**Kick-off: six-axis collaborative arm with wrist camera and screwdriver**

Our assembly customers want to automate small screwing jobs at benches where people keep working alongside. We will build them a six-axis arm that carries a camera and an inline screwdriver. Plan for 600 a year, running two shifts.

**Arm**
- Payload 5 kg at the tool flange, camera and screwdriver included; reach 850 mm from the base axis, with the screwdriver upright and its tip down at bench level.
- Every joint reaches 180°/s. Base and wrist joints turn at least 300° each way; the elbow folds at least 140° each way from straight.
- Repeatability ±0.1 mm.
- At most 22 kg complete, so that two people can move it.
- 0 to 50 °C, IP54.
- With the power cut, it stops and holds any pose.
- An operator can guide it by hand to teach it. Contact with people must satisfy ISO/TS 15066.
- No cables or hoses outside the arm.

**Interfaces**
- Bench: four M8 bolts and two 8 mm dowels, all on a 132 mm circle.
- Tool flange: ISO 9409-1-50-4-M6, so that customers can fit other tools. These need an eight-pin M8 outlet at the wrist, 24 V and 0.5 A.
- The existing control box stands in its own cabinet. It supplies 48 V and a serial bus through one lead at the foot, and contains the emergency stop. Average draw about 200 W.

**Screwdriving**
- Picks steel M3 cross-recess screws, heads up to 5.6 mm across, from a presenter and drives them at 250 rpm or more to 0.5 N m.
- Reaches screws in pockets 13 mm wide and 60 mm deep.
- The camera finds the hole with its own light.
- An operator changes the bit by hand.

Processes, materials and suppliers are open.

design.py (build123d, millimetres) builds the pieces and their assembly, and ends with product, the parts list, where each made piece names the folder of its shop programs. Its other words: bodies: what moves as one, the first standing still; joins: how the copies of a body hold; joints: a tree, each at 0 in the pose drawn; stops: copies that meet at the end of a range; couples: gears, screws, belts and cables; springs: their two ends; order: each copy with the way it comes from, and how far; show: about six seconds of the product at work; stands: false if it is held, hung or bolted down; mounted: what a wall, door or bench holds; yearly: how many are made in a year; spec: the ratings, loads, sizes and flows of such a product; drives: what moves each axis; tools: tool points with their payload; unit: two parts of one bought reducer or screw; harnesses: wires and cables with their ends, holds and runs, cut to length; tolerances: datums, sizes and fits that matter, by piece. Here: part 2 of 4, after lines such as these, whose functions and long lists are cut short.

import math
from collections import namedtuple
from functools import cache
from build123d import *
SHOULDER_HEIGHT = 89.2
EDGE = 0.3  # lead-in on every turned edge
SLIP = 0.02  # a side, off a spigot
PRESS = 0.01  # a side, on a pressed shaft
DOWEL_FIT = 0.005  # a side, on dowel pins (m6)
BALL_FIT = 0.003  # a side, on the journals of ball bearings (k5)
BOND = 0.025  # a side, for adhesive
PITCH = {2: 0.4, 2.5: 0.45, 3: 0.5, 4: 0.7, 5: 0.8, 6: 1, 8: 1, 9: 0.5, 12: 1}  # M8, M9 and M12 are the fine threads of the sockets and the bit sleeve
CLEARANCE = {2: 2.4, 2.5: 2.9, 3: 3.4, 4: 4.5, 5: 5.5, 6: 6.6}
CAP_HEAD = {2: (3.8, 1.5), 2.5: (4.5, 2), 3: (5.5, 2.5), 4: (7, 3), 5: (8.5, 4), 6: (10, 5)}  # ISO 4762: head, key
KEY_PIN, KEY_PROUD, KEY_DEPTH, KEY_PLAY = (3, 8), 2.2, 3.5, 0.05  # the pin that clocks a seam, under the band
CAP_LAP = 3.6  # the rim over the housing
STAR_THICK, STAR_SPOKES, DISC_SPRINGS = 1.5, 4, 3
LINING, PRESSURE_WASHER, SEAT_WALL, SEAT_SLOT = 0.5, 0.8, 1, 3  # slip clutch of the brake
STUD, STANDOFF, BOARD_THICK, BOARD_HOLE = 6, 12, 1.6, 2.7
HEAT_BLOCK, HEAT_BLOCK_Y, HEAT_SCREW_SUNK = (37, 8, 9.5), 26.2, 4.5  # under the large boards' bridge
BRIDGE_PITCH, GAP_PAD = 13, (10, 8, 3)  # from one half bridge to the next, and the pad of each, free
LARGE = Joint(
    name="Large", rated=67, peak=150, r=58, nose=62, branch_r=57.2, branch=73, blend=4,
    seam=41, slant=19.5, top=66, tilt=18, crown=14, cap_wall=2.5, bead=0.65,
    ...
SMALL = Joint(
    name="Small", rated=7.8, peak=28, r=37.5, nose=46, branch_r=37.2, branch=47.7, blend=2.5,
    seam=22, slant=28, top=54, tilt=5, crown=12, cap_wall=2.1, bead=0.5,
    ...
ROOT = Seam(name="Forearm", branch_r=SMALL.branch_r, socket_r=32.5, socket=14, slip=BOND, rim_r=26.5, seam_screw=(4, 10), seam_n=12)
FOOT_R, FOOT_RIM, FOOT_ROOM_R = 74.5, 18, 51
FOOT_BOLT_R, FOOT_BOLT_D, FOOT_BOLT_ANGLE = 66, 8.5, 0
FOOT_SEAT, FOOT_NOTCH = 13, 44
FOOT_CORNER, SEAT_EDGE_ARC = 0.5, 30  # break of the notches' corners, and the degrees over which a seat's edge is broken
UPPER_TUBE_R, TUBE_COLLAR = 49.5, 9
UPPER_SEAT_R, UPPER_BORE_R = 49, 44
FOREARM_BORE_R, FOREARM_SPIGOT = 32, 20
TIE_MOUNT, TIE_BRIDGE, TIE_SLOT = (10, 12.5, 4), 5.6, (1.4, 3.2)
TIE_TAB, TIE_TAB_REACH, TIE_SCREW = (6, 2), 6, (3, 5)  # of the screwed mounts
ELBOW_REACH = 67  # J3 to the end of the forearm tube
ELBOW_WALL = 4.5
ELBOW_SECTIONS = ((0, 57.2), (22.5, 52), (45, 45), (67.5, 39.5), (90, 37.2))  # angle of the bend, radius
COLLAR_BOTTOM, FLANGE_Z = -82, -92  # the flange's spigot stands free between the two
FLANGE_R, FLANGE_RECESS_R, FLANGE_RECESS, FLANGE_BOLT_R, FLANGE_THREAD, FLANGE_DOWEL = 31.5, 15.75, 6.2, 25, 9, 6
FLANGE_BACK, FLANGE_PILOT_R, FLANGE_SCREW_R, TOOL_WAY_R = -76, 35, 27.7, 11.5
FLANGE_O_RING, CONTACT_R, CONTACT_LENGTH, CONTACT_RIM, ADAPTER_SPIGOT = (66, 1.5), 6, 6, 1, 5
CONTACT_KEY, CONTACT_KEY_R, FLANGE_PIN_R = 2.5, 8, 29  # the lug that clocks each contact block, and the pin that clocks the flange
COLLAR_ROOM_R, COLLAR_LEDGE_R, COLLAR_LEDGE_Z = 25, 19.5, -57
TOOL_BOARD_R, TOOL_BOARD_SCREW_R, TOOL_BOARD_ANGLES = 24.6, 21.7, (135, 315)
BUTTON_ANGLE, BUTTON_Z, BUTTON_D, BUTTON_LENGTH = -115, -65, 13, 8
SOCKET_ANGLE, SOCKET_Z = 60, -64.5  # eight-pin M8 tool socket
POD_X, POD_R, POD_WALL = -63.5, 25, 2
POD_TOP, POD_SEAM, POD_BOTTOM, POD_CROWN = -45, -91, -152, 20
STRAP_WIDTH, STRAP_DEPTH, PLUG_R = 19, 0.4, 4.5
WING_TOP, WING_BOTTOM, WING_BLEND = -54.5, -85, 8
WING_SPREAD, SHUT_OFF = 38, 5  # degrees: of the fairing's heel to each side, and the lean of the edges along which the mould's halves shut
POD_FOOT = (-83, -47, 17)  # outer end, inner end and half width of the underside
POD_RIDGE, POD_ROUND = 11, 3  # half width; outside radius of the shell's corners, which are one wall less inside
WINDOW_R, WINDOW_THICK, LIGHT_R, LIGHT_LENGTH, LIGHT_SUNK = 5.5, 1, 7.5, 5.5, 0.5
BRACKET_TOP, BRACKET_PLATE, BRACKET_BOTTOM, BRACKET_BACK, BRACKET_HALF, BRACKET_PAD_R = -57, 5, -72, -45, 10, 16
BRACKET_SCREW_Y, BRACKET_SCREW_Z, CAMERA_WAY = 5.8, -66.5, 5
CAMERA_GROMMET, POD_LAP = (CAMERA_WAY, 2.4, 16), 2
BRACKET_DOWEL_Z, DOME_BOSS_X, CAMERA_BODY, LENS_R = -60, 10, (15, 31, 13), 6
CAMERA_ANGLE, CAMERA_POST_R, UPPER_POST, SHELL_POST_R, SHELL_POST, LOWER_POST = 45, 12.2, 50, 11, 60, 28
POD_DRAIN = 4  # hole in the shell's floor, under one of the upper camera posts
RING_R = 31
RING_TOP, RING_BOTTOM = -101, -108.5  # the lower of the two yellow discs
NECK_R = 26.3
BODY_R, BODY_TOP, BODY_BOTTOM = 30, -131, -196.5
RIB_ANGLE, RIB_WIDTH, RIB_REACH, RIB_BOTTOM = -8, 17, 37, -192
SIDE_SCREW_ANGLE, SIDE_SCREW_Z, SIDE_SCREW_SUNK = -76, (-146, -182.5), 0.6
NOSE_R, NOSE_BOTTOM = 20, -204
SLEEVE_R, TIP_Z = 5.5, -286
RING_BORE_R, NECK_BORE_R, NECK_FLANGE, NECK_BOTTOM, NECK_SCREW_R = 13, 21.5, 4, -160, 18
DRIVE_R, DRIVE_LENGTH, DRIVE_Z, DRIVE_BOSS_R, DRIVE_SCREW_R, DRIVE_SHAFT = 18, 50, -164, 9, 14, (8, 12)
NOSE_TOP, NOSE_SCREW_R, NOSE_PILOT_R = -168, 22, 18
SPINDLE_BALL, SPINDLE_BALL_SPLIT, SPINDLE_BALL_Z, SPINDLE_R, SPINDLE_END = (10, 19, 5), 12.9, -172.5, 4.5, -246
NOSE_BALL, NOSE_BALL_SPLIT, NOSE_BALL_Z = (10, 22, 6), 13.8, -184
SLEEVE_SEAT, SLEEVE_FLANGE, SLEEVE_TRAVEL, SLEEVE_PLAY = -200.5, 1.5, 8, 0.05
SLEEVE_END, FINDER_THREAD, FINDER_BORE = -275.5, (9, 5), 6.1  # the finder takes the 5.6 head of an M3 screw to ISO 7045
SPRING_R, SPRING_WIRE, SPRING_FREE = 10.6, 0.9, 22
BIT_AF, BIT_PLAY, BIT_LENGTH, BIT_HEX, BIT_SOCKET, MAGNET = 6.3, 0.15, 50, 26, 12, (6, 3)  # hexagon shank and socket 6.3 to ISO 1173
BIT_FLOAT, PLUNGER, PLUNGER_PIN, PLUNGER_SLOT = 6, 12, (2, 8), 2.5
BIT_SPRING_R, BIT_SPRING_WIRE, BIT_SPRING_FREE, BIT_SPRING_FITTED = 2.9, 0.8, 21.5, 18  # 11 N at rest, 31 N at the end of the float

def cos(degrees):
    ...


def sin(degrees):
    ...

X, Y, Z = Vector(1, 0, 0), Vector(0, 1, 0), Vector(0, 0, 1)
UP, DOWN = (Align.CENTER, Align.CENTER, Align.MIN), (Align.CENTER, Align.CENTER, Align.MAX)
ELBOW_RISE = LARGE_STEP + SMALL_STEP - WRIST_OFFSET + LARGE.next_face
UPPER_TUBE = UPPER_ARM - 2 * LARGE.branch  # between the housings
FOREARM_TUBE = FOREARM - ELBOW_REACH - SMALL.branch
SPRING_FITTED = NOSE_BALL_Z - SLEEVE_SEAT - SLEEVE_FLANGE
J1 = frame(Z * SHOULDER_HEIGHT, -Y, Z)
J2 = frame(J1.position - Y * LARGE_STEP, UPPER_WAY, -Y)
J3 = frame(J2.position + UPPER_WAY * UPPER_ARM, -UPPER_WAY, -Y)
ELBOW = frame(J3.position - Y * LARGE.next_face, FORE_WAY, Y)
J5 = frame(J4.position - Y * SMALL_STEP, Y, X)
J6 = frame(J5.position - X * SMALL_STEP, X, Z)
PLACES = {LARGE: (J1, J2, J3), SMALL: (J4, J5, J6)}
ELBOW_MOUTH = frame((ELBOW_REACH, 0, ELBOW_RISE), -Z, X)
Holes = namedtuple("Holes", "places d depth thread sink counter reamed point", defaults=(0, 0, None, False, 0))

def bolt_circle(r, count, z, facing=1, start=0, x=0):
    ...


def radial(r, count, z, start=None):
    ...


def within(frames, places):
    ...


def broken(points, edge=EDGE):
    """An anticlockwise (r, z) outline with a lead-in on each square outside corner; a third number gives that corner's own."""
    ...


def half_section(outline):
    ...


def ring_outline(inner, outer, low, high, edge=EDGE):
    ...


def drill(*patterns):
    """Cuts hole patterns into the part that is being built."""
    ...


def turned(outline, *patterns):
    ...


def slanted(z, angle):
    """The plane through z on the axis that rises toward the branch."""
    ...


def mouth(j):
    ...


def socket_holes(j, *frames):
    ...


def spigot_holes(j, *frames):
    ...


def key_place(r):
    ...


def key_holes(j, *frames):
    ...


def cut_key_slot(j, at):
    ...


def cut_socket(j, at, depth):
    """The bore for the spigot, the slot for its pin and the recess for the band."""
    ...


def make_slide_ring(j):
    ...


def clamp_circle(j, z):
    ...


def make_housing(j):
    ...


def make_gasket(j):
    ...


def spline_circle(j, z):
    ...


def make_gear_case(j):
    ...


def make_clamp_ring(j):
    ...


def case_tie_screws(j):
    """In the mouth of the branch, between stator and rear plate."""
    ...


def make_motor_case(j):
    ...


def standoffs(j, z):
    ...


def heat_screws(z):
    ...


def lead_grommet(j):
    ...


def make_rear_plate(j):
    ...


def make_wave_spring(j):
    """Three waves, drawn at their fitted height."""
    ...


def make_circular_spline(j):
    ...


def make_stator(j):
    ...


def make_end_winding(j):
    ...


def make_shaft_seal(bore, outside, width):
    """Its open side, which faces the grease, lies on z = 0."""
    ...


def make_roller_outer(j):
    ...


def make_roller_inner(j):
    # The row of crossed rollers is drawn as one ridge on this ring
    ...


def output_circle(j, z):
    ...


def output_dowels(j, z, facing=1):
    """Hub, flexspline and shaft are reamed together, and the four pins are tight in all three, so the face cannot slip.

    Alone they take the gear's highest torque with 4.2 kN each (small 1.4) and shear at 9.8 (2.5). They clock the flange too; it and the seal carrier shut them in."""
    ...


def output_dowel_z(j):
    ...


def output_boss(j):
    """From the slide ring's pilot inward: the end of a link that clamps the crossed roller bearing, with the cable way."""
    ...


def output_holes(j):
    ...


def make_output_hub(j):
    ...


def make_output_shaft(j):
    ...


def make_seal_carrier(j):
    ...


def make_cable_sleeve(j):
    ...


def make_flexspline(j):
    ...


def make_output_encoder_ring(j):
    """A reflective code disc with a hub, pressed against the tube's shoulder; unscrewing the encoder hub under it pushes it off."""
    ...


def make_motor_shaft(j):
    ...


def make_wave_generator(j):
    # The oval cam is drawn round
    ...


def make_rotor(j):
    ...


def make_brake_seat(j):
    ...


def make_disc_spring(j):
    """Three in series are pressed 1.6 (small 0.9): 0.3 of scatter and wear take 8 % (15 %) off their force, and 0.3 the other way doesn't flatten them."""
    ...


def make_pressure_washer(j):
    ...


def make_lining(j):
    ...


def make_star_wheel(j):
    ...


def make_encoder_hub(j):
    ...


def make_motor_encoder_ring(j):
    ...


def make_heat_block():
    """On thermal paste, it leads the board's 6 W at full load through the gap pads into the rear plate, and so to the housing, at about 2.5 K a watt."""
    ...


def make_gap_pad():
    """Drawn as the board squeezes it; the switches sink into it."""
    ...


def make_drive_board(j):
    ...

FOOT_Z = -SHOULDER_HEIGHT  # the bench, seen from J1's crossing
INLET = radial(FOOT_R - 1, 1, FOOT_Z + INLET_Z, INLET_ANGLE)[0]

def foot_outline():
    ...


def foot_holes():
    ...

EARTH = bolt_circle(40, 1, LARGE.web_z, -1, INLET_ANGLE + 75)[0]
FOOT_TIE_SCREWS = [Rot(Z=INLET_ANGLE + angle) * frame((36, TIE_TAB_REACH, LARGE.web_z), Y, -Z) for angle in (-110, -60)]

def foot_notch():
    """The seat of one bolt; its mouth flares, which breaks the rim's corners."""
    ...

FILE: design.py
def make_foot():
    seat, top = FOOT_Z + FOOT_SEAT, FOOT_Z + FOOT_RIM
    seat_edge = Solid.revolve(half_section([(FOOT_R - EDGE, seat), (FOOT_R + EDGE, seat - 2 * EDGE), (FOOT_R + EDGE, seat)]), SEAT_EDGE_ARC, Axis.Z)
    with BuildPart() as foot:
        revolve(half_section(foot_outline()), Axis.Z)
        with BuildSketch(Plane.XY.offset(seat)), PolarLocations(0, 4, FOOT_BOLT_ANGLE):
            add(foot_notch())
        extrude(amount=FOOT_RIM, mode=Mode.SUBTRACT)
        rims = foot.edges().filter_by_position(Axis.Z, top - 0.01, top + 0.01)
        chamfer([e for e in rims if LARGE.r < (e.center() - Z * top).length < FOOT_R - 1], EDGE)
        with PolarLocations(0, 4, FOOT_BOLT_ANGLE - SEAT_EDGE_ARC / 2):
            add(seat_edge, mode=Mode.SUBTRACT)
        drill(*foot_holes())
    return foot.part


def tube_ends(length):
    """Frames at the two ends of a tube, with z toward its middle."""
    return [Pos(), Pos(0, 0, length) * Rot(X=180)]


def upper_tube_outline():
    low, high, seat = -LARGE.socket + 0.5, UPPER_TUBE + LARGE.socket - 0.5, UPPER_SEAT_R - BOND
    return broken([(UPPER_BORE_R, low), (seat, low), (seat, TUBE_COLLAR), (UPPER_TUBE_R, TUBE_COLLAR, 0), (UPPER_TUBE_R, UPPER_TUBE - TUBE_COLLAR, 0),
                   (seat, UPPER_TUBE - TUBE_COLLAR), (seat, high), (UPPER_BORE_R, high)])


def upper_tube_holes():
    wall = UPPER_SEAT_R - UPPER_BORE_R + 0.5
    return [Holes(within(tube_ends(UPPER_TUBE), radial(UPPER_SEAT_R, LARGE.seam_n, -LARGE.socket / 2)), LARGE.seam_screw[0], wall, wall),
            Holes(within(tube_ends(UPPER_TUBE), [key_place(UPPER_SEAT_R)]), KEY_PIN[0], wall, reamed=True)]


def make_upper_tube():
    return turned(upper_tube_outline(), *upper_tube_holes())


def tube_flange_outline():
    j, end = LARGE, EDGE - LARGE.socket
    return broken([(UPPER_SEAT_R, end), (j.spigot_r, end, 0.5), (j.spigot_r, 0), (j.branch_r, 0), (j.branch_r, 1.5),
                   (UPPER_TUBE_R + 0.5, TUBE_COLLAR), (UPPER_SEAT_R, TUBE_COLLAR)])


def tube_flange_holes():
    j = LARGE
    wall = j.socket_r - UPPER_SEAT_R + 0.5
    return [Holes(radial(j.socket_r, j.seam_n, -j.socket / 2), CLEARANCE[j.seam_screw[0]], wall), key_holes(j, Pos())._replace(depth=wall)]


def make_tube_flange():
    return turned(tube_flange_outline(), *tube_flange_holes())


def quartered(r):
    return Face(Wire([Edge.make_circle(r, start_angle=a, end_angle=a + 90) for a in range(0, 360, 90)]))


def elbow_body(wall=0.0):
    """The reducing bend between its two straight ends; with a wall, the room inside."""
    inner = ELBOW_REACH - 2 - LARGE.branch_r
    start = ELBOW_RISE - SMALL.branch_r - inner
    pivot = Pos(LARGE.branch_r + inner, 0, start)
    with BuildPart() as bend:
        loft([pivot * Rot(Y=angle) * Pos(-inner - r, 0, 0) * quartered(ROOT.rim_r if wall and angle == 90 else r - wall) for angle, r in ELBOW_SECTIONS])
        extrude(quartered(LARGE.branch_r - wall), start)
        extrude(ELBOW_MOUTH * Pos(0, 0, -2) * quartered(ROOT.rim_r if wall else SMALL.branch_r), 2 + (FOREARM_SPIGOT if wall else 0))
    return bend.part


def elbow_holes():
    return [socket_holes(LARGE, Rot(X=180)), spigot_holes(ROOT, ELBOW_MOUTH * Rot(X=180)), key_holes(ROOT, ELBOW_MOUTH * Rot(X=180))]


def make_elbow():
    with BuildPart() as elbow:
        add(elbow_body())
        with Locations(ELBOW_MOUTH):
            Cylinder(ROOT.spigot_r, FOREARM_SPIGOT, align=UP)
        add(elbow_body(ELBOW_WALL), mode=Mode.SUBTRACT)
        revolve(half_section(ring_outline(LARGE.way_r, LARGE.band_r - 1, 0, LARGE.socket + 2.5, edge=0)), Axis.Z)  # shoulder of the socket
        cut_socket(LARGE, Rot(X=180), LARGE.socket)
        drill(*elbow_holes())
    return elbow.part


def forearm_mouths():
    return [(j, end * Rot(X=180)) for j, end in zip((ROOT, SMALL), tube_ends(FOREARM_TUBE))]


def forearm_tube_outline():
    bored = FOREARM_SPIGOT + 1
    root, tip = ([(FOREARM_BORE_R, bored, 0), (j.socket_r, bored, 0), (j.socket_r, 0, 0.5), (j.band_r, 0, 0.1), (j.band_r, j.socket, 0), (j.branch_r, j.socket, 0)] for j in (ROOT, SMALL))
    return broken(root + [(r, FOREARM_TUBE - z, edge) for r, z, edge in reversed(tip)])


def forearm_tube_holes():
    return [socket_holes(j, at) for j, at in forearm_mouths()]


def make_forearm_tube():
    with BuildPart() as tube:
        revolve(half_section(forearm_tube_outline()), Axis.Z)
        drill(*forearm_tube_holes())
        for j, at in forearm_mouths():
            cut_key_slot(j, at)
    return tube.part


def wrist_sleeve_outline():
    return ring_outline(SMALL.rim_r, SMALL.spigot_r, -SMALL.socket, FOREARM_SPIGOT, edge=0.5)


def wrist_sleeve_holes():
    return [spigot_holes(SMALL, Pos(), Rot(X=180)), key_holes(SMALL, Pos(), Rot(X=180))]


def make_wrist_sleeve():
    return turned(wrist_sleeve_outline(), *wrist_sleeve_holes())


# ================================================================ collar and tool flange
BUTTON = radial(SMALL.r - 0.5, 1, BUTTON_Z, BUTTON_ANGLE)[0]
TOOL_SOCKET = radial(SMALL.r - 1, 1, SOCKET_Z, SOCKET_ANGLE)[0]
FLANGE_SCREW_SUNK = 11


def bracket_screws(x):
    return [Pos(x, side * BRACKET_SCREW_Y, BRACKET_SCREW_Z) * Rot(Y=-90) for side in (1, -1)]


def bracket_dowels(facing):
    """Where they pass the collar's skin; facing is 1 toward the camera."""
    x = -math.sqrt(SMALL.r**2 - BRACKET_SCREW_Y**2)
    return [Pos(x, side * BRACKET_SCREW_Y, BRACKET_DOWEL_Z) * Rot(Y=-90 * facing) for side in (1, -1)]


def camera_way(x):
    return [Pos(x, 0, BRACKET_SCREW_Z) * Rot(Y=-90)]


def flange_screws(z):
    return bolt_circle(FLANGE_SCREW_R, 6, z, -1, 30)


def flange_pin(facing):
    return Holes(bolt_circle(FLANGE_PIN_R, 1, FLANGE_BACK, facing), KEY_PIN[0] + SLIP * (facing > 0), KEY_PIN[1] / 2 + 1, reamed=True)


def tool_board_screws(z, facing=-1):
    return [bolt_circle(TOOL_BOARD_SCREW_R, 1, z, facing, a)[0] for a in TOOL_BOARD_ANGLES]


def collar_outline():
    j = SMALL
    return broken([*output_boss(j), (COLLAR_LEDGE_R, j.web_z), (COLLAR_LEDGE_R, COLLAR_LEDGE_Z), (COLLAR_ROOM_R, COLLAR_LEDGE_Z), (COLLAR_ROOM_R, FLANGE_BACK),
                   (FLANGE_PILOT_R, FLANGE_BACK), (FLANGE_PILOT_R, COLLAR_BOTTOM), (j.r, COLLAR_BOTTOM, 0.8), (j.r, j.next_face - j.socket, 0.1),
                   (j.band_r, j.next_face - j.socket), (j.band_r, j.next_face), (j.spigot_r, j.next_face)])


def collar_holes():
    wall, ledge = SMALL.r - COLLAR_ROOM_R + 1, SMALL.flange_back - COLLAR_LEDGE_Z
    return [*output_holes(SMALL), Holes(flange_screws(FLANGE_BACK), 3, 7.5, 6), Holes(tool_board_screws(SMALL.flange_back, 1), 2.5, ledge, ledge),
            Holes([BUTTON * Pos(0, 0, 0.5)], 8, wall, counter=(BUTTON_D, BUTTON_LENGTH + 0.5)),
            Holes([TOOL_SOCKET * Pos(0, 0, 1)], 8, wall, wall, counter=(12, 1)),
            Holes(bracket_screws(-SMALL.r + 0.5), 3, 10.5, 9), Holes(camera_way(-SMALL.r), CAMERA_WAY, wall),
            Holes(bracket_dowels(1), KEY_PIN[0], KEY_PIN[1] / 2 + 1, reamed=True), flange_pin(-1)]


def make_collar():
    return turned(collar_outline(), *collar_holes())


def tool_flange_outline():
    step, recess, rim = COLLAR_BOTTOM, FLANGE_Z + FLANGE_RECESS, CONTACT_R + CONTACT_RIM + 0.1
    rebate_r, rebate = FLANGE_O_RING[0] / 2, FLANGE_BACK - 0.8 * FLANGE_O_RING[1]
    return broken([(FLANGE_RECESS_R, FLANGE_Z, 1), (FLANGE_R, FLANGE_Z), (FLANGE_R, step), (FLANGE_PILOT_R - SLIP, step), (FLANGE_PILOT_R - SLIP, rebate, 0.1),
                   (rebate_r, rebate), (rebate_r, FLANGE_BACK, 0.1), (CONTACT_R, FLANGE_BACK), (CONTACT_R, recess + CONTACT_RIM), (rim, recess + CONTACT_RIM),
                   (rim, recess), (FLANGE_RECESS_R, recess)])


def flange_bolts(z):
    return bolt_circle(FLANGE_BOLT_R, 4, z, -1, 45)


def tool_flange_holes():
    thick = FLANGE_BACK - FLANGE_Z
    return [Holes(flange_bolts(FLANGE_Z), 6, FLANGE_THREAD + 3, FLANGE_THREAD), Holes(bolt_circle(FLANGE_BOLT_R, 1, FLANGE_Z, -1), FLANGE_DOWEL, FLANGE_RECESS + 0.8, reamed=True),
            Holes(flange_screws(FLANGE_Z), CLEARANCE[3], thick, counter=(5.9, FLANGE_SCREW_SUNK)), flange_pin(1)]


def contact_key(width):
    """The lug on a contact block's rim, or the slot for it; both point to the tool's dowel."""
    with BuildPart() as key:
        with BuildSketch(), Locations((CONTACT_KEY_R / 2, 0)):
            SlotCenterToCenter(CONTACT_KEY_R, width)
        extrude(amount=-CONTACT_RIM)
    return key.part


def make_tool_flange():
    with BuildPart() as flange:
        revolve(half_section(tool_flange_outline()), Axis.Z)
        add(FLANGE_CONTACTS * contact_key(CONTACT_KEY), mode=Mode.SUBTRACT)
        drill(*tool_flange_holes())
    return flange.part


def make_contact_block(pins=0):
    """Its face lies on z = 0. The flange's block has flat pads and the tool's has sprung pins, so that a tool is plugged in as it is bolted on."""
    body, rim = CONTACT_R - BOND, CONTACT_R + CONTACT_RIM
    with BuildPart() as block:
        revolve(half_section([(0, -CONTACT_LENGTH), (body, -CONTACT_LENGTH), (body, -CONTACT_RIM), (rim, -CONTACT_RIM), (rim, 0), (0, 0)]), Axis.Z)
        add(contact_key(CONTACT_KEY - 0.15))
        if pins:
            with PolarLocations(3, 4):
                Cylinder(0.5, pins, align=UP)
    return block.part


FLANGE_CONTACTS, TOOL_CONTACTS = Pos(0, 0, FLANGE_Z + FLANGE_RECESS) * Rot(X=180), Pos(0, 0, FLANGE_Z + ADAPTER_SPIGOT)
TOOL_BOARD = Pos(0, 0, COLLAR_LEDGE_Z) * Rot(X=180)  # its plugs look down
TOOL_GRIP = TOOL_BOARD * Rot(Z=100)


def make_tool_board():
    with BuildPart() as board:
        with BuildSketch():
            Circle(TOOL_BOARD_R)
            Circle(SMALL.grip_r, mode=Mode.SUBTRACT)
            for angle in TOOL_BOARD_ANGLES:
                with PolarLocations(TOOL_BOARD_SCREW_R, 1, -angle):
                    Circle(BOARD_HOLE / 2, mode=Mode.SUBTRACT)
        extrude(amount=BOARD_THICK)
    return board.part


# ================================================================ camera pod
def dome_screws(z):
    return [Pos(POD_X + side * DOME_BOSS_X, 0, z) * Rot(X=180) for side in (1, -1)]


def camera_posts(z, facing=1):
    return bolt_circle(CAMERA_POST_R, 2, z, facing, CAMERA_ANGLE, POD_X)


def shell_posts(z, facing=1):
    """The shell hangs from the bracket on posts of its own, so that a knock on it passes the camera by."""
    return bolt_circle(SHELL_POST_R, 2, z, facing, CAMERA_ANGLE + 90, POD_X)


def bracket_plan():
    with BuildSketch() as plan:
        with Locations((POD_X, 0)):
            Circle(BRACKET_PAD_R)
            Rectangle(-POD_X, 2 * BRACKET_HALF, align=(Align.MIN, Align.CENTER))
        Circle(SMALL.r, mode=Mode.SUBTRACT)
        fillet([v for v in plan.vertices() if POD_X < v.X < BRACKET_BACK], 6)
    return plan.sketch


def bracket_holes():
    under, through = BRACKET_TOP - BRACKET_PLATE, -BRACKET_BACK - SMALL.r + 1.5
    return [Holes(dome_screws(under), 2.5, BRACKET_PLATE), Holes(camera_posts(under, -1), CLEARANCE[4], BRACKET_PLATE),
            Holes(shell_posts(under, -1), 3, BRACKET_PLATE, BRACKET_PLATE),
            Holes(bracket_screws(BRACKET_BACK), CLEARANCE[3], through), Holes(camera_way(BRACKET_BACK), CAMERA_WAY, through),
            Holes(bracket_dowels(-1), KEY_PIN[0] + SLIP, KEY_PIN[1] / 2 + 1, reamed=True)]


def make_camera_bracket():
    with BuildPart() as bracket:
        extrude(Pos(0, 0, BRACKET_BOTTOM) * bracket_plan(), BRACKET_TOP - BRACKET_BOTTOM)
        with Locations((BRACKET_BACK, 0, BRACKET_TOP - BRACKET_PLATE)):
            Box(2 * POD_R, 2 * POD_R, POD_R, align=(Align.MAX, Align.CENTER, Align.MAX), mode=Mode.SUBTRACT)
        drill(*bracket_holes())
    return bracket.part


def dome_body(wall=0.0):
    with BuildPart() as dome:
        with Locations((POD_X, 0, POD_SEAM)):
            Cone(POD_R - wall, POD_R - 1.2 - wall, POD_TOP - POD_SEAM - wall, align=UP)
        fillet(dome.edges().sort_by(Axis.Z)[-1], POD_CROWN - wall)
    return dome.part


def dome_wing(wall=0.0):
    """The waisted fairing between dome and collar; its window toward the collar narrows upward."""
    to_collar, to_dome = SMALL.r + WING_BLEND + 2.2, POD_R + WING_BLEND - 1.5
    x = (to_collar**2 - to_dome**2 + POD_X**2) / (2 * POD_X)
    y, height = math.sqrt(to_collar**2 - x**2), WING_TOP - POD_SEAM - wall
    with BuildPart() as wing:
        with BuildSketch(Plane.XY.offset(POD_SEAM)):
            Polygon((0, 0), (x, y), (POD_X, 0), (x, -y), align=None)
            if wall:
                offset(amount=-wall)
        extrude(amount=height, taper=1)
        with Locations((x, y, POD_SEAM), (x, -y, POD_SEAM)):
            Cone(WING_BLEND + wall, WING_BLEND + wall + 0.5, height, align=UP, mode=Mode.SUBTRACT)
        if wall:
            for side in (1, -1):
                inward = Vector(-y, side * x).normalized()
                split(bisect_by=Plane(inward * wall + Z * WING_BOTTOM, z_dir=inward * cos(SHUT_OFF) - Z * sin(SHUT_OFF)))
        else:
            with Locations((0, 0, POD_SEAM)):
                Cone(SMALL.r + 0.1, SMALL.r + 0.5, height, align=UP, mode=Mode.SUBTRACT)
            split(bisect_by=Plane.XY.offset(WING_BOTTOM))
    return wing.part


def dome_step():
    """The room between the dome's rim and the fairing's underside, with leaning flanks."""
    with BuildPart() as step:
        with BuildSketch(Plane.XY.offset(WING_BOTTOM)):
            Polygon((POD_X, 0), *((POD_X + 2 * POD_R * cos(a), 2 * POD_R * sin(a)) for a in (-WING_SPREAD, WING_SPREAD)), align=None)
        extrude(amount=POD_SEAM - WING_BOTTOM, taper=-SHUT_OFF)
    return step.part


def dome_skin():
    with BuildPart() as strap:  # the sunk panel that runs over the dome
        with BuildSketch(Plane.XZ), Locations((POD_X, POD_SEAM + 2.5 + STRAP_WIDTH / 2)):
            Circle(STRAP_WIDTH / 2)
            Trapezoid(STRAP_WIDTH + 1.6, 40, 91, align=(Align.CENTER, Align.MIN))
        extrude(amount=POD_R + 1, both=True)
        add(dome_body(STRAP_DEPTH), mode=Mode.SUBTRACT)
    with BuildPart() as heel:  # under the fairing the wall has its draft toward the rim
        add(dome_step())
        with Locations((POD_X, 0, POD_SEAM)):
            Cone(POD_R + 0.1, POD_R + 0.3, WING_BOTTOM - POD_SEAM, align=UP, mode=Mode.INTERSECT)
    with BuildPart() as skin:
        add(dome_body())
        add(strap.part, mode=Mode.SUBTRACT)
        add(dome_wing())
        add(heel.part)
    return skin.part


def dome_room():
    with BuildPart() as room:
        add(dome_body(POD_WALL))
        add(dome_wing(POD_WALL))
        with Locations((POD_X, 0, POD_SEAM)):  # rebate for the shell's tongue
            Cylinder(POD_R - POD_WALL / 2, POD_LAP + 0.3, align=UP)
        with Locations(*dome_screws(BRACKET_TOP)):
            Cone(2.5, 2.3, POD_TOP - BRACKET_TOP, align=DOWN, mode=Mode.SUBTRACT)
            Cone(0.78, 0.9, 7, align=DOWN)
        with Locations((POD_X, 0, POD_TOP)):
            Cylinder(PLUG_R, 2 * POD_WALL + 2)
    return room.part


def make_camera_dome():
    with BuildPart() as dome:
        add(dome_skin())
        add(dome_room(), mode=Mode.SUBTRACT)
    return dome.part


def shell_body(wall=0.0):
    """The pale taper under the dome, with the ridge that faces the tool."""
    outer, inner, half = POD_FOOT
    bottom = POD_BOTTOM + wall
    with BuildPart() as ridge:
        with BuildSketch(Plane.XY.offset(POD_SEAM)), Locations((POD_X, 0)):
            Rectangle(POD_R + 5, 2 * (POD_RIDGE + 1 - wall), align=(Align.MIN, Align.CENTER))
        extrude(amount=bottom + 2 - POD_SEAM, taper=1)
        with Locations((POD_X, 0, POD_SEAM)):
            Cone(POD_R - 1.2 - wall, POD_R - 0.3 - wall, POD_SEAM - bottom, align=DOWN, rotation=(0, 0, 180), mode=Mode.INTERSECT)
        fillet([e for e in ridge.edges() if e.center().X > POD_X + 1 and e.center().Z < POD_SEAM - 1], POD_ROUND - wall)
    with BuildPart() as body:
        with BuildSketch(Plane((POD_X, 0, POD_SEAM), x_dir=-X)):
            Circle(POD_R - wall)
        with BuildSketch(Plane(((outer + inner) / 2, 0, bottom), x_dir=-X)):
            Ellipse((inner - outer) / 2 - wall, half - wall)
        loft()
        fillet(body.edges().sort_by(Axis.Z)[0], POD_ROUND - wall)
        add(ridge.part)
    return body.part


def shell_openings():
    return [Holes(shell_posts(POD_BOTTOM + POD_WALL), CLEARANCE[3], POD_WALL), Holes([Pos(POD_X, 0, POD_BOTTOM + POD_WALL)], 2 * LIGHT_R + 1, POD_WALL),
            Holes(camera_posts(POD_BOTTOM + POD_WALL)[1:], POD_DRAIN, POD_WALL)]


def make_camera_shell():
    with BuildPart() as shell:
        add(shell_body())
        add(shell_body(POD_WALL), mode=Mode.SUBTRACT)
        with BuildSketch(Plane((POD_X, 0, POD_SEAM), x_dir=-X)):  # tongue
            Circle(POD_R - POD_WALL / 2 - 0.15)
            Circle(POD_R - POD_WALL + 0.02, mode=Mode.SUBTRACT)
        extrude(amount=POD_LAP)
        drill(*shell_openings())
    return shell.part


CAMERA_TOP = BRACKET_TOP - BRACKET_PLATE - UPPER_POST
CAMERA_UNDER = CAMERA_TOP - CAMERA_BODY[2]
CAMERA_FACE = Pos(POD_X, 0, POD_BOTTOM + LIGHT_SUNK)
CAMERA_THREADS = [Holes(camera_posts(CAMERA_TOP), 4, 6.5, 6.5)]


def make_camera():
    """The ring light looks out through the shell's opening. Its barrel is the lens's hood and holds the window, so none of its light meets the glass."""
    with BuildPart() as camera:
        with BuildSketch(Plane.XY.offset(CAMERA_UNDER)), Locations((POD_X, 0)):
            RectangleRounded(*CAMERA_BODY[:2], 6, rotation=CAMERA_ANGLE - 90)
        extrude(amount=CAMERA_BODY[2])
        with Locations((POD_X, 0, CAMERA_UNDER)):
            Cylinder(LENS_R, CAMERA_UNDER - CAMERA_FACE.position.Z - LIGHT_LENGTH, align=DOWN)
        with Locations(CAMERA_FACE):
            Cylinder(LIGHT_R, LIGHT_LENGTH, align=UP)
        drill(*CAMERA_THREADS, Holes([CAMERA_FACE * Rot(X=180)], 2 * WINDOW_R - 1.5, 2.5 * WINDOW_THICK, counter=(2 * WINDOW_R + 0.2, 2 * WINDOW_THICK)))
    return camera.part


def make_camera_window():
    return turned(ring_outline(0, WINDOW_R, 0, WINDOW_THICK, edge=0))


def make_dome_plug():
    return turned([(0, -3), (PLUG_R - 0.05, -3), (PLUG_R - 0.05, 0), (PLUG_R + 2.5, 0), (PLUG_R + 2, 0.6), (PLUG_R, 0.6), (PLUG_R - 0.5, 0.2), (PLUG_R - 2, 1), (0, 1.2)])


# ================================================================ screwdriver
ADAPTER_BOLT_HOLE, ADAPTER_BOLT_BORE, ADAPTER_BOLT_SUNK = 6.4, 10.6, 6.2  # ISO 273 fine: the hole keeps the head off the counterbore's wall


def neck_screws(z):
    return bolt_circle(NECK_SCREW_R, 4, z, -1)


def side_screws(r, *heights):
    return [place for z in heights for place in radial(r, 2, z, SIDE_SCREW_ANGLE)]


def adapter_outline():
    spigot, pilot, top, rim = FLANGE_RECESS_R - SLIP, RING_BORE_R - SLIP, FLANGE_Z + ADAPTER_SPIGOT, CONTACT_R + CONTACT_RIM + 0.1
    return broken([(TOOL_WAY_R, RING_TOP - 3), (pilot, RING_TOP - 3), (pilot, RING_TOP), (RING_R, RING_TOP), (RING_R, FLANGE_Z), (spigot, FLANGE_Z), (spigot, top, 0.6),
                   (rim, top), (rim, top - CONTACT_RIM), (CONTACT_R, top - CONTACT_RIM), (CONTACT_R, top - CONTACT_LENGTH), (TOOL_WAY_R, top - CONTACT_LENGTH)])


def adapter_holes():
    thick = FLANGE_Z - RING_TOP
    return [Holes(flange_bolts(RING_TOP), ADAPTER_BOLT_HOLE, thick, counter=(ADAPTER_BOLT_BORE, ADAPTER_BOLT_SUNK)), Holes(neck_screws(RING_TOP), 3, thick, thick),
            Holes(bolt_circle(FLANGE_BOLT_R, 1, RING_TOP, -1), FLANGE_DOWEL + 0.1, thick)]


def make_adapter():
    with BuildPart() as adapter:
        revolve(half_section(adapter_outline()), Axis.Z)
        add(TOOL_CONTACTS * contact_key(CONTACT_KEY), mode=Mode.SUBTRACT)
        drill(*adapter_holes())
    return adapter.part


def adapter_ring_outline():
    return ring_outline(RING_BORE_R, RING_R, RING_BOTTOM, RING_TOP)


def adapter_ring_holes():
    return [Holes(neck_screws(RING_BOTTOM), CLEARANCE[3], RING_TOP - RING_BOTTOM)]


def make_adapter_ring():
    return turned(adapter_ring_outline(), *adapter_ring_holes())


def neck_outline():
    pilot, under = RING_BORE_R - SLIP, RING_BOTTOM - NECK_FLANGE
    return broken([(NECK_BORE_R, NECK_BOTTOM), (NECK_R - SLIP, NECK_BOTTOM, 0.6), (NECK_R - SLIP, RING_BOTTOM), (pilot, RING_BOTTOM), (pilot, RING_BOTTOM + 3),
                   (TOOL_WAY_R, RING_BOTTOM + 3), (TOOL_WAY_R, under), (NECK_BORE_R, under)])


def neck_holes():
    wall = NECK_R - NECK_BORE_R + 0.5
    return [Holes(bolt_circle(NECK_SCREW_R, 4, RING_BOTTOM), CLEARANCE[3], NECK_FLANGE), Holes(side_screws(NECK_R, SIDE_SCREW_Z[0]), 3, wall, wall)]


def make_neck():
    return turned(neck_outline(), *neck_holes())


def driver_body_plan():
    with BuildSketch() as plan:
        Circle(BODY_R)
        with PolarLocations(RIB_REACH / 2, 1, RIB_ANGLE):
            RectangleRounded(RIB_REACH, RIB_WIDTH, 1)
    return plan.sketch


def driver_body_holes():
    return [Holes(side_screws(BODY_R, *SIDE_SCREW_Z), CLEARANCE[3], BODY_R - NECK_R + 0.5, sink=2.24 * 3 + 2 * SIDE_SCREW_SUNK)]


def make_driver_body():
    bore = [(0, BODY_BOTTOM), (NECK_R + EDGE, BODY_BOTTOM), (NECK_R, BODY_BOTTOM + EDGE), (NECK_R, BODY_TOP - EDGE), (NECK_R + EDGE, BODY_TOP), (0, BODY_TOP)]
    with BuildPart() as body:
        extrude(Pos(0, 0, BODY_BOTTOM) * driver_body_plan(), BODY_TOP - BODY_BOTTOM)
        revolve(half_section(bore), Axis.Z, mode=Mode.SUBTRACT)
        revolve(half_section(ring_outline(BODY_R, RIB_REACH + 3, BODY_BOTTOM, RIB_BOTTOM, edge=0)), Axis.Z, mode=Mode.SUBTRACT)
        drill(*driver_body_holes())
    return body.part


def nose_screws(z):
    return bolt_circle(NOSE_SCREW_R, 4, z, start=45)


def drive_screws(z):
    return bolt_circle(DRIVE_SCREW_R, 4, z, -1, 45)


def motor_plate_outline():
    """Its boss holds the bearing under a shoulder that takes the bit's thrust."""
    seat, shoulder, pilot, boss = SPINDLE_BALL[1] / 2 + BOND, SPINDLE_BALL_Z + SPINDLE_BALL[2], DRIVE_BOSS_R + SLIP, SPINDLE_BALL[1] / 2 + 1.5
    return broken([(seat, SPINDLE_BALL_Z), (boss, SPINDLE_BALL_Z, 0.1), (boss, NOSE_TOP - 1.5), (NOSE_PILOT_R - SLIP, NOSE_TOP - 1.5), (NOSE_PILOT_R - SLIP, NOSE_TOP),
                   (NECK_R - 0.3, NOSE_TOP), (NECK_R - 0.3, DRIVE_Z), (pilot, DRIVE_Z), (pilot, shoulder + 1.2), (seat - 1.3, shoulder + 1.2), (seat - 1.3, shoulder), (seat, shoulder)])


def motor_plate_holes():
    return [Holes(nose_screws(DRIVE_Z), CLEARANCE[3], DRIVE_Z - NOSE_TOP), Holes(bolt_circle(DRIVE_SCREW_R, 4, DRIVE_Z, start=45), CLEARANCE[3], DRIVE_Z - NOSE_TOP + 1.5)]


def make_motor_plate():
    return turned(motor_plate_outline(), *motor_plate_holes())


def nose_outline():
    guide, room, floor = SLEEVE_R + SLEEVE_PLAY, NOSE_BALL[1] / 2, SPINDLE_BALL_Z - 1
    return broken([(guide, NOSE_BOTTOM), (NOSE_R, NOSE_BOTTOM, 1), (NOSE_R, BODY_BOTTOM), (NECK_R - SLIP, BODY_BOTTOM), (NECK_R - SLIP, NOSE_TOP, 0.6), (NOSE_PILOT_R, NOSE_TOP),
                   (NOSE_PILOT_R, floor), (room, floor), (room, SLEEVE_SEAT), (guide, SLEEVE_SEAT)])


def nose_holes():
    return [Holes(nose_screws(NOSE_TOP), 3, 9, 7.5), Holes(side_screws(NECK_R, SIDE_SCREW_Z[1]), 3, 8, 6.5)]


def make_nose():
    return turned(nose_outline(), *nose_holes())


DRIVE_THREADS = Holes(drive_screws(DRIVE_Z), 3, 6, 6)


def make_gear_motor():
    bore, top = DRIVE_SHAFT[0] / 2 + 0.05, DRIVE_Z + DRIVE_LENGTH
    outline = broken([(bore, DRIVE_Z - 2), (DRIVE_BOSS_R, DRIVE_Z - 2), (DRIVE_BOSS_R, DRIVE_Z), (DRIVE_R, DRIVE_Z), (DRIVE_R, top - 25), (DRIVE_R - 0.5, top - 25),
                      (DRIVE_R - 0.5, top - 2.5), (DRIVE_R - 4, top - 2.5), (DRIVE_R - 4, top), (0, top), (0, DRIVE_Z + 10), (bore, DRIVE_Z + 10)])
    return turned(outline, DRIVE_THREADS)

def make_gear_motor_shaft():
    """Its hexagon lies in the spindle with play, so that it takes nothing but torque."""
    d, length = DRIVE_SHAFT
    with BuildPart() as shaft:
        revolve(half_section(ring_outline(0, d / 2 - PRESS, DRIVE_Z - 2.5, DRIVE_Z + 9.9)), Axis.Z)
        with BuildSketch(Plane.XY.offset(DRIVE_Z)):
            fillet(RegularPolygon(BIT_AF / 2, 6, major_radius=False).vertices(), 0.8)
        extrude(amount=-length)
    return shaft.part


SPINDLE_TOP, SPINDLE_HEAD_R = SPINDLE_BALL_Z + SPINDLE_BALL[2] + 0.5, 6.5
BIT_TOP = SPINDLE_END + BIT_SOCKET
PLUNGER_Z = BIT_TOP + MAGNET[1]
PLUNGER_TOP = PLUNGER_Z + PLUNGER
PLUNGER_PIN_Z = PLUNGER_Z + (PLUNGER + BIT_FLOAT) / 2
SPINDLE_HEXAGONS = (SPINDLE_END, BIT_TOP + BIT_FLOAT + 0.5), (DRIVE_Z - DRIVE_SHAFT[1] - 1, SPINDLE_TOP)  # from, to


def spindle_outline():
    journal, shoulder = SPINDLE_BALL[0] / 2 + BALL_FIT, NOSE_BALL_Z + NOSE_BALL[2]
    return broken([(0, SPINDLE_END), (SPINDLE_R - 0.04, SPINDLE_END), (SPINDLE_R - 0.04, NOSE_BALL_Z + 0.2), (journal, NOSE_BALL_Z + 0.2), (journal, shoulder),
                   (SPINDLE_HEAD_R, shoulder), (SPINDLE_HEAD_R, SPINDLE_BALL_Z), (journal, SPINDLE_BALL_Z), (journal, SPINDLE_TOP), (0, SPINDLE_TOP)])


def spindle_holes():
    bore = MAGNET[0] + 0.2
    return [Holes([Pos(0, 0, SPINDLE_TOP)], bore, DRIVE_SHAFT[1]), Holes([Pos(0, 0, SPINDLE_END) * Rot(X=180)], bore, PLUNGER_TOP + BIT_SPRING_FITTED - SPINDLE_END),
            Holes(radial(SPINDLE_R, 1, PLUNGER_PIN_Z, 0), PLUNGER_PIN[0], 2 * SPINDLE_R, reamed=True)]


def make_spindle():
    with BuildPart() as spindle:
        revolve(half_section(spindle_outline()), Axis.Z)
        drill(*spindle_holes())
        for low, high in SPINDLE_HEXAGONS:
            with BuildSketch(Plane.XY.offset(low)):
                RegularPolygon((BIT_AF + BIT_PLAY) / 2, 6, major_radius=False)
            extrude(amount=high - low, mode=Mode.SUBTRACT)
    return spindle.part


def plunger_outline():
    return ring_outline(0, MAGNET[0] / 2, PLUNGER_Z, PLUNGER_TOP)


def make_bit_plunger():
    """It carries the magnet and follows the bit, which slides in the spindle's hexagon; a cross pin in its slot ends the float both ways."""
    with BuildPart() as plunger:
        revolve(half_section(plunger_outline()), Axis.Z)
        with BuildSketch(Plane.YZ), Locations((0, PLUNGER_Z + PLUNGER / 2)):
            SlotOverall(BIT_FLOAT + PLUNGER_PIN[0], PLUNGER_SLOT, rotation=90)
        extrude(amount=MAGNET[0], both=True, mode=Mode.SUBTRACT)
    return plunger.part


def make_bit_spring():
    return turned(ring_outline(BIT_SPRING_R - BIT_SPRING_WIRE, BIT_SPRING_R, 0, BIT_SPRING_FITTED, edge=0))


SLEEVE_TOP = NOSE_BALL_Z - SLEEVE_TRAVEL
FINDER_RELIEF = (FINDER_THREAD[0] / 2 - 0.4, SLEEVE_END + 0.55, 1.1)  # root radius, middle, width


def sleeve_outline():
    seat, core = SLEEVE_SEAT + SLEEVE_FLANGE, (FINDER_THREAD[0] - PITCH[FINDER_THREAD[0]]) / 2
    return broken([(core, SLEEVE_END, 0), (SLEEVE_R, SLEEVE_END, 0.1), (SLEEVE_R, SLEEVE_SEAT), (SPRING_R + 0.15, SLEEVE_SEAT), (SPRING_R + 0.15, seat, 0.1),
                   (SPINDLE_HEAD_R, seat), (SPINDLE_HEAD_R, SLEEVE_TOP), (core, SLEEVE_TOP, 0.55)])


def sleeve_holes():
    """The greased bore that runs on the spindle, and the finder's thread."""
    d, length = FINDER_THREAD
    return [Holes([Pos(0, 0, SLEEVE_TOP)], 2 * SPINDLE_R, NOSE_BALL_Z - SPINDLE_END + 2, reamed=True), Holes([Pos(0, 0, SLEEVE_END) * Rot(X=180)], d, length + 1, length + 1)]


def make_bit_sleeve():
    return turned(sleeve_outline(), *sleeve_holes())


def finder_outline():
    bore, neck, top = FINDER_BORE / 2, FINDER_THREAD[0] / 2, SLEEVE_END + FINDER_THREAD[1]
    return broken([(bore, TIP_Z, 1), (SLEEVE_R, TIP_Z), (SLEEVE_R, SLEEVE_END, 0.1), (neck, SLEEVE_END), (neck, top, 0.4), (bore, top)])


def make_finder():
    """The sleeve's tip centres the screw's head on the bit. It is unscrewed by hand; with the sleeve pushed back, 16 mm of the bit are then free to pull on."""
    root, middle, width = FINDER_RELIEF
    with BuildPart() as finder:
        revolve(half_section(finder_outline()), Axis.Z)
        revolve(half_section(ring_outline(root, SLEEVE_R, middle - width / 2, middle + width / 2, edge=0)), Axis.Z, mode=Mode.SUBTRACT)
    return finder.part


def make_sleeve_spring():
    return turned(ring_outline(SPRING_R - SPRING_WIRE, SPRING_R, 0, SPRING_FITTED, edge=0))


def make_bit():
    with BuildPart() as bit:
        with BuildSketch():
            fillet(RegularPolygon(BIT_AF / 2, 6, major_radius=False).vertices(), 0.8)
        extrude(amount=-BIT_HEX)
        revolve(half_section([(0, -BIT_LENGTH), (0.8, -BIT_LENGTH), (3, 4.5 - BIT_LENGTH), (3, -BIT_HEX), (0, -BIT_HEX)]), Axis.Z)
        with Locations((0, 0, -BIT_LENGTH)), GridLocations(4, 4, 2, 2):  # flutes of the cross
            Box(3, 3, 6, align=UP, mode=Mode.SUBTRACT)
    return bit.part


# ================================================================ standard parts
def socket_screw(outline, key, top):
    with BuildPart() as screw:
        revolve(half_section(outline), Axis.Z)
        with BuildSketch(Plane.XY.offset(top)):
            RegularPolygon(key / 2, 6, major_radius=False)
        extrude(amount=-0.6 * key, mode=Mode.SUBTRACT)
    return screw.part


@cache
def make_cap_screw(d, length):
    head, key = CAP_HEAD[d]
    return socket_screw([(0, -length), (d / 2, -length), (d / 2, 0), (head / 2, 0), (head / 2, d), (0, d)], key, d)


@cache
def make_countersunk_screw(d, length):
    return socket_screw([(0, -length), (d / 2, -length), (d / 2, -0.62 * d), (1.12 * d, 0), (0, 0)], CAP_HEAD[d][1] - 0.5, 0)


def make_button_screw(d, length):
    return socket_screw([(0, -length), (d / 2, -length), (d / 2, 0), (0.95 * d, 0), (0.95 * d, 0.1 * d), (0.8 * d, 0.3 * d), (0.45 * d, 0.55 * d), (0, 0.55 * d)], 2 * d / 3, 0.55 * d)


def make_tapping_screw(d, length):
    return turned([(0, -length), (0.2, -length), (d / 2, 0.8 * d - length), (d / 2, 0), (0.95 * d, 0), (0.95 * d, 0.5 * d), (0.6 * d, 0.8 * d), (0, 0.8 * d)])


def make_dowel(d, length):
    return turned(ring_outline(0, d / 2 + DOWEL_FIT, 0, length, edge=d / 10))


def make_magnet():
    return turned(ring_outline(0, MAGNET[0] / 2, 0, MAGNET[1], edge=0.15))


def make_standoff(d, length, flats):
    pitch = PITCH[d]
    neck = d / 2 - 0.65 * pitch
    with BuildPart() as standoff:
        revolve(half_section(broken([(0, -STUD), (d / 2, -STUD, 0.6 * pitch), (d / 2, -1.5 * pitch), (neck, -1.5 * pitch), (neck, 0), (0.59 * flats, 0, 0.08 * flats),
                                     (0.59 * flats, length, 0.08 * flats), (d / 2, length), (d / 2, length - 2 * d), (0, length - 2 * d)], edge=0)), Axis.Z)
        with BuildSketch(Plane.XY.offset(-STUD)):
            RegularPolygon(flats / 2, 6, major_radius=False, rotation=30)
        extrude(amount=length + STUD, mode=Mode.INTERSECT)
    return standoff.part


def make_ball_inner(sizes, split):
    return turned(ring_outline(sizes[0] / 2, split / 2, 0, sizes[2]))


def make_ball_outer(sizes, split):
    return turned(ring_outline(split / 2 + 0.05, sizes[1] / 2, 0, sizes[2]))


def make_o_ring(bore, cord):
    with BuildPart() as ring:
        Torus((bore + cord) / 2, cord / 2)
    return ring.part


def make_grommet(hole, bore, length):
    """Its collar lies on z = 0; the hole squeezes its wall by an eighth."""
    outer, collar = hole / 2 + (hole - bore) / 14, hole / 2 + (hole - bore) / 14 + 0.3
    return turned([(bore / 2, -length), (hole / 2 - 0.2, -length), (outer, 0.8 - length), (outer, 0), (collar, 0), (collar, 0.8), (bore / 2, 0.8)])


def make_tie_mount():
    """Its foam pad lies on a tube's wall at x = 0, and the tie passes under its bridge along y."""
    width, length, height = TIE_MOUNT
    with BuildPart() as mount:
        Box(height, width, length, align=(Align.MAX, Align.CENTER, Align.CENTER))
        with Locations((-FOREARM_BORE_R, 0, 0)):
            Cylinder(FOREARM_BORE_R, length, rotation=(0, 0, 180), mode=Mode.INTERSECT)
        with Locations((1.7 - height, 0, 0)):
            Box(TIE_SLOT[0], width, TIE_SLOT[1], mode=Mode.SUBTRACT)
        with Locations((-height, 0, length / 2), (-height, 0, -length / 2)):
            Box(4.8, width, length - TIE_BRIDGE, mode=Mode.SUBTRACT)
    return mount.part


def make_joint_tie_mount():
    """The same bridge, with a tab for a screw in place of the pad."""
    (width, thick), height = TIE_TAB, TIE_MOUNT[2]
    with BuildPart() as mount:
        with BuildSketch(Plane.YZ), Locations((0, -TIE_TAB_REACH)):
            Circle(width / 2)
            Rectangle(width, TIE_TAB_REACH, align=(Align.CENTER, Align.MIN))
            Circle(CLEARANCE[TIE_SCREW[0]] / 2, mode=Mode.SUBTRACT)
        extrude(amount=-thick)
        Box(height, width, TIE_BRIDGE, align=(Align.MAX, Align.CENTER, Align.CENTER))
        with Locations((1.7 - height, 0, 0)):
            Box(TIE_SLOT[0], width, TIE_SLOT[1], mode=Mode.SUBTRACT)
    return mount.part


def make_panel_socket(d, pins):
    """A screw-in circular connector, with the face that seats on z = 0."""
    with BuildPart() as socket:
        revolve(half_section(broken([(0, -7), (d / 2, -7), (d / 2, 0), (d / 2 + 1.5, 0), (d / 2 + 1.5, 3), (d / 2, 3), (d / 2, 10), (d / 2 - 1, 10), (d / 2 - 1, 4), (0, 4)])), Axis.Z)
        with Locations((0, 0, 4)), PolarLocations(d / 4, pins):
            Cylinder(d / 20, 4.5, align=UP)
    return socket.part


def make_button():
    r = BUTTON_D / 2
    return turned(broken([(0, -BUTTON_LENGTH), (r - 0.05, -BUTTON_LENGTH), (r - 0.05, -1.5), (r - 0.6, -1.5), (r - 0.6, 0.3), (0, 0.3)]))


# ================================================================ assembly
def each(j, piece, places=(Pos(),), modules=(0, 1, 2)):
    """A copy at each of the places, in each module of that size."""
    return [PLACES[j][k] * place * piece for k in modules for place in places]


def on_wrist(piece, places):
    return [J6 * place * piece for place in places]


def end_windings(j):
    return [Pos(0, 0, j.stack_z) * Rot(X=180), Pos(0, 0, j.stack_z + j.stack)]


def ball_seats(j):
    return [Pos(0, 0, j.front_z), Pos(0, 0, j.rear_z)]


def linings(j):
    return [Pos(0, 0, j.star_z - LINING), Pos(0, 0, j.hub_z - LINING)]


def disc_springs(j):
    """Each second one lies upside down."""
    return [Pos(0, 0, j.spring_z + (k + k % 2) * j.disc_spring[2]) * Rot(X=180 * (k % 2)) for k in range(DISC_SPRINGS)]


def gap_pads():
    return [Pos(k * BRIDGE_PITCH, HEAT_BLOCK_Y, LARGE.plate_top + HEAT_BLOCK[2]) for k in (-1, 0, 1)]


def gasket_seat(j):
    return [slanted(j.seam + CAP_LAP, j.slant).location]


UPPER = J2 * mouth(LARGE)
FORE = ELBOW * ELBOW_MOUTH
LARGE_SEAMS = [J1 * mouth(LARGE), UPPER, J3 * mouth(LARGE), ELBOW * Rot(X=180)]
ROOT_SEAM, FOREARM_TIP = (FORE * at for _, at in forearm_mouths())
SMALL_SEAMS = [FOREARM_TIP, *within(PLACES[SMALL], [mouth(SMALL)])]
SEAM_PINS = [at * key_place(j.socket_r + KEY_PROUD - KEY_PIN[1]) for j, seams in ((LARGE, LARGE_SEAMS), (ROOT, [ROOT_SEAM]), (SMALL, SMALL_SEAMS)) for at in seams]
FOOT = Pos(0, 0, SHOULDER_HEIGHT)
# One for the power pair and one for the bus, within a finger's reach of each tube's far end
TIE_MOUNTS = [tube * Rot(Z=angle) * Pos(r, 0, z) for tube, r, z in ((UPPER, UPPER_BORE_R, UPPER_TUBE - 40), (FORE, FOREARM_BORE_R, FOREARM_TUBE - 55)) for angle in (192, 168)]
# Those beside a joint are screwed on: in the foot, and on the motor cases of base, shoulder, wrist 2 and wrist 3
TIE_SCREWS = [*within([FOOT], FOOT_TIE_SCREWS), *within([J1, J2], case_tie_screws(LARGE)), *within([J5, J6], case_tie_screws(SMALL))]
JOINT_MOUNTS = [at * Rot(Y=-90) * Rot(Z=180) * Pos(0, 0, TIE_TAB_REACH) for at in TIE_SCREWS]
# An output is turned with the link that it is screwed to.
OUTPUTS = {LARGE: (FOOT, LARGE_SEAMS[0] * Pos(0, 0, -LARGE.next_face), LARGE_SEAMS[3] * Pos(0, 0, -LARGE.next_face)),
           SMALL: (SMALL_SEAMS[2] * Pos(0, 0, -SMALL.next_face), SMALL_SEAMS[3] * Pos(0, 0, -SMALL.next_face), J6)}


def on_outputs(j, piece, places=(Pos(),), modules=(0, 1, 2)):
    return [OUTPUTS[j][k] * place * piece for k in modules for place in places]


if __name__ == "__main__":
    assembly = Compound(children=[
        FOOT * make_foot(),  # Foot-1
        FOOT * INLET * make_panel_socket(12, 5),  # Arm cable socket-1
        FOOT * EARTH * Pos(0, 0, 0.8) * make_cap_screw(4, 6),  # Earth screw-1
        *each(LARGE, make_housing(LARGE)),  # Large housing
        *each(LARGE, make_gasket(LARGE), gasket_seat(LARGE)),  # Large gasket
        *each(LARGE, make_gear_case(LARGE)),  # Large gear case
        *each(LARGE, make_motor_case(LARGE)),  # Large motor case
        *each(LARGE, make_rear_plate(LARGE)),  # Large rear plate
        *each(LARGE, make_grommet(*lead_grommet(LARGE)), [Pos(0, LARGE.lead_r, LARGE.plate_top)]),  # Large lead grommet
        *each(LARGE, make_clamp_ring(LARGE)),  # Large clamp ring
        *each(LARGE, make_cap_screw(*LARGE.clamp_screw), clamp_circle(LARGE, LARGE.roller_z - LARGE.clamp)),  # Large clamp screw
        *each(LARGE, make_roller_outer(LARGE), [Pos(0, 0, LARGE.roller_z)]),  # Large roller bearing outer ring
        *each(LARGE, make_circular_spline(LARGE)),  # Large circular spline
        *each(LARGE, make_cap_screw(*LARGE.spline_screw), spline_circle(LARGE, LARGE.spline_z - LARGE.web)),  # Large spline screw
        *each(LARGE, make_o_ring(2 * LARGE.spline_r, 2), [Pos(0, 0, LARGE.spline_z + LARGE.spline_width / 2)]),  # Large O-ring
        *each(LARGE, make_shaft_seal(*LARGE.seal), [Pos(0, 0, LARGE.seal_z)]),  # Large shaft seal
        *each(LARGE, make_stator(LARGE)),  # Large stator
        *each(LARGE, make_end_winding(LARGE), end_windings(LARGE)),  # Large end winding
        *each(LARGE, make_ball_outer(LARGE.ball, LARGE.ball_split), ball_seats(LARGE)),  # Large ball bearing outer ring
        *each(LARGE, make_ball_inner(LARGE.ball, LARGE.ball_split), ball_seats(LARGE)),  # Large ball bearing inner ring
        *each(LARGE, make_motor_shaft(LARGE)),  # Large motor shaft
        *each(LARGE, make_rotor(LARGE)),  # Large rotor
        *each(LARGE, make_wave_generator(LARGE)),  # Large wave generator
        *each(LARGE, make_wave_spring(LARGE), [Pos(0, 0, LARGE.rear_top)]),  # Large wave spring
        *each(LARGE, make_brake_seat(LARGE)),  # Large brake seat
        *each(LARGE, make_star_wheel(LARGE), [Pos(0, 0, LARGE.star_z)]),  # Large star wheel
        *each(LARGE, make_disc_spring(LARGE), disc_springs(LARGE)),  # Large disc spring
        *each(LARGE, make_pressure_washer(LARGE), [Pos(0, 0, LARGE.washer_z)]),  # Large pressure washer
        *each(LARGE, make_lining(LARGE), linings(LARGE)),  # Large brake lining
        *each(LARGE, make_encoder_hub(LARGE)),  # Large encoder hub
        *each(LARGE, make_motor_encoder_ring(LARGE)),  # Large motor encoder ring
        *each(LARGE, make_standoff(2.5, STANDOFF, 5), standoffs(LARGE, LARGE.plate_top)),  # Large board standoff
        *each(LARGE, make_heat_block(), [Pos(0, 0, LARGE.plate_top)]),  # Heat block
        *each(LARGE, make_cap_screw(2.5, 10), heat_screws(LARGE.plate_top + HEAT_BLOCK[2] - HEAT_SCREW_SUNK)),  # Heat block screw
        *each(LARGE, make_gap_pad(), gap_pads()),  # Gap pad
        *each(LARGE, make_drive_board(LARGE), [Pos(0, 0, LARGE.board_z)]),  # Large drive board
        *on_outputs(LARGE, make_roller_inner(LARGE), [Pos(0, 0, LARGE.roller_z)]),  # Large roller bearing inner ring
        *on_outputs(LARGE, make_output_hub(LARGE)),  # Large output hub
        *on_outputs(LARGE, make_flexspline(LARGE)),  # Large flexspline
        *on_outputs(LARGE, make_output_shaft(LARGE)),  # Large output shaft
        *on_outputs(LARGE, make_seal_carrier(LARGE)),  # Large seal carrier
        *on_outputs(LARGE, make_shaft_seal(*LARGE.inner_seal), [Pos(0, 0, LARGE.carrier_top) * Rot(X=180)]),  # Large inner seal
        *on_outputs(LARGE, make_output_encoder_ring(LARGE)),  # Large output encoder ring
        *on_outputs(LARGE, make_cable_sleeve(LARGE)),  # Large cable sleeve
        *on_outputs(LARGE, make_slide_ring(LARGE)),  # Large slide ring
        *on_outputs(LARGE, make_cap_screw(*LARGE.output_screw), output_circle(LARGE, LARGE.web_z)),  # Large output screw
        *on_outputs(LARGE, make_dowel(*LARGE.dowel), output_dowels(LARGE, output_dowel_z(LARGE))),  # Large output dowel
        *each(SMALL, make_housing(SMALL)),  # Small housing
        *each(SMALL, make_gasket(SMALL), gasket_seat(SMALL)),  # Small gasket
        *each(SMALL, make_gear_case(SMALL)),  # Small gear case
        *each(SMALL, make_motor_case(SMALL)),  # Small motor case
        *each(SMALL, make_rear_plate(SMALL)),  # Small rear plate
        *each(SMALL, make_grommet(*lead_grommet(SMALL)), [Pos(0, SMALL.lead_r, SMALL.plate_top)]),  # Small lead grommet
        *each(SMALL, make_clamp_ring(SMALL)),  # Small clamp ring
        *each(SMALL, make_cap_screw(*SMALL.clamp_screw), clamp_circle(SMALL, SMALL.roller_z - SMALL.clamp)),  # Small clamp screw
        *each(SMALL, make_roller_outer(SMALL), [Pos(0, 0, SMALL.roller_z)]),  # Small roller bearing outer ring
        *each(SMALL, make_circular_spline(SMALL)),  # Small circular spline
        *each(SMALL, make_cap_screw(*SMALL.spline_screw), spline_circle(SMALL, SMALL.spline_z - SMALL.web)),  # Small spline screw
        *each(SMALL, make_o_ring(2 * SMALL.spline_r, 2), [Pos(0, 0, SMALL.spline_z + SMALL.spline_width / 2)]),  # Small O-ring
        *each(SMALL, make_shaft_seal(*SMALL.seal), [Pos(0, 0, SMALL.seal_z)]),  # Small shaft seal
        *each(SMALL, make_stator(SMALL)),  # Small stator
        *each(SMALL, make_end_winding(SMALL), end_windings(SMALL)),  # Small end winding
        *each(SMALL, make_ball_outer(SMALL.ball, SMALL.ball_split), ball_seats(SMALL)),  # Small ball bearing outer ring
        *each(SMALL, make_ball_inner(SMALL.ball, SMALL.ball_split), ball_seats(SMALL)),  # Small ball bearing inner ring
        *each(SMALL, make_motor_shaft(SMALL)),  # Small motor shaft
        *each(SMALL, make_rotor(SMALL)),  # Small rotor
        *each(SMALL, make_wave_generator(SMALL)),  # Small wave generator
        *each(SMALL, make_wave_spring(SMALL), [Pos(0, 0, SMALL.rear_top)]),  # Small wave spring
        *each(SMALL, make_brake_seat(SMALL)),  # Small brake seat
        *each(SMALL, make_star_wheel(SMALL), [Pos(0, 0, SMALL.star_z)]),  # Small star wheel
        *each(SMALL, make_disc_spring(SMALL), disc_springs(SMALL)),  # Small disc spring
        *each(SMALL, make_pressure_washer(SMALL), [Pos(0, 0, SMALL.washer_z)]),  # Small pressure washer
        *each(SMALL, make_lining(SMALL), linings(SMALL)),  # Small brake lining
        *each(SMALL, make_encoder_hub(SMALL)),  # Small encoder hub
        *each(SMALL, make_motor_encoder_ring(SMALL)),  # Small motor encoder ring
        *each(SMALL, make_standoff(2.5, STANDOFF, 5), standoffs(SMALL, SMALL.plate_top)),  # Small board standoff
        *each(SMALL, make_drive_board(SMALL), [Pos(0, 0, SMALL.board_z)]),  # Small drive board
        *on_outputs(SMALL, make_roller_inner(SMALL), [Pos(0, 0, SMALL.roller_z)]),  # Small roller bearing inner ring
        *on_outputs(SMALL, make_output_hub(SMALL)),  # Small output hub
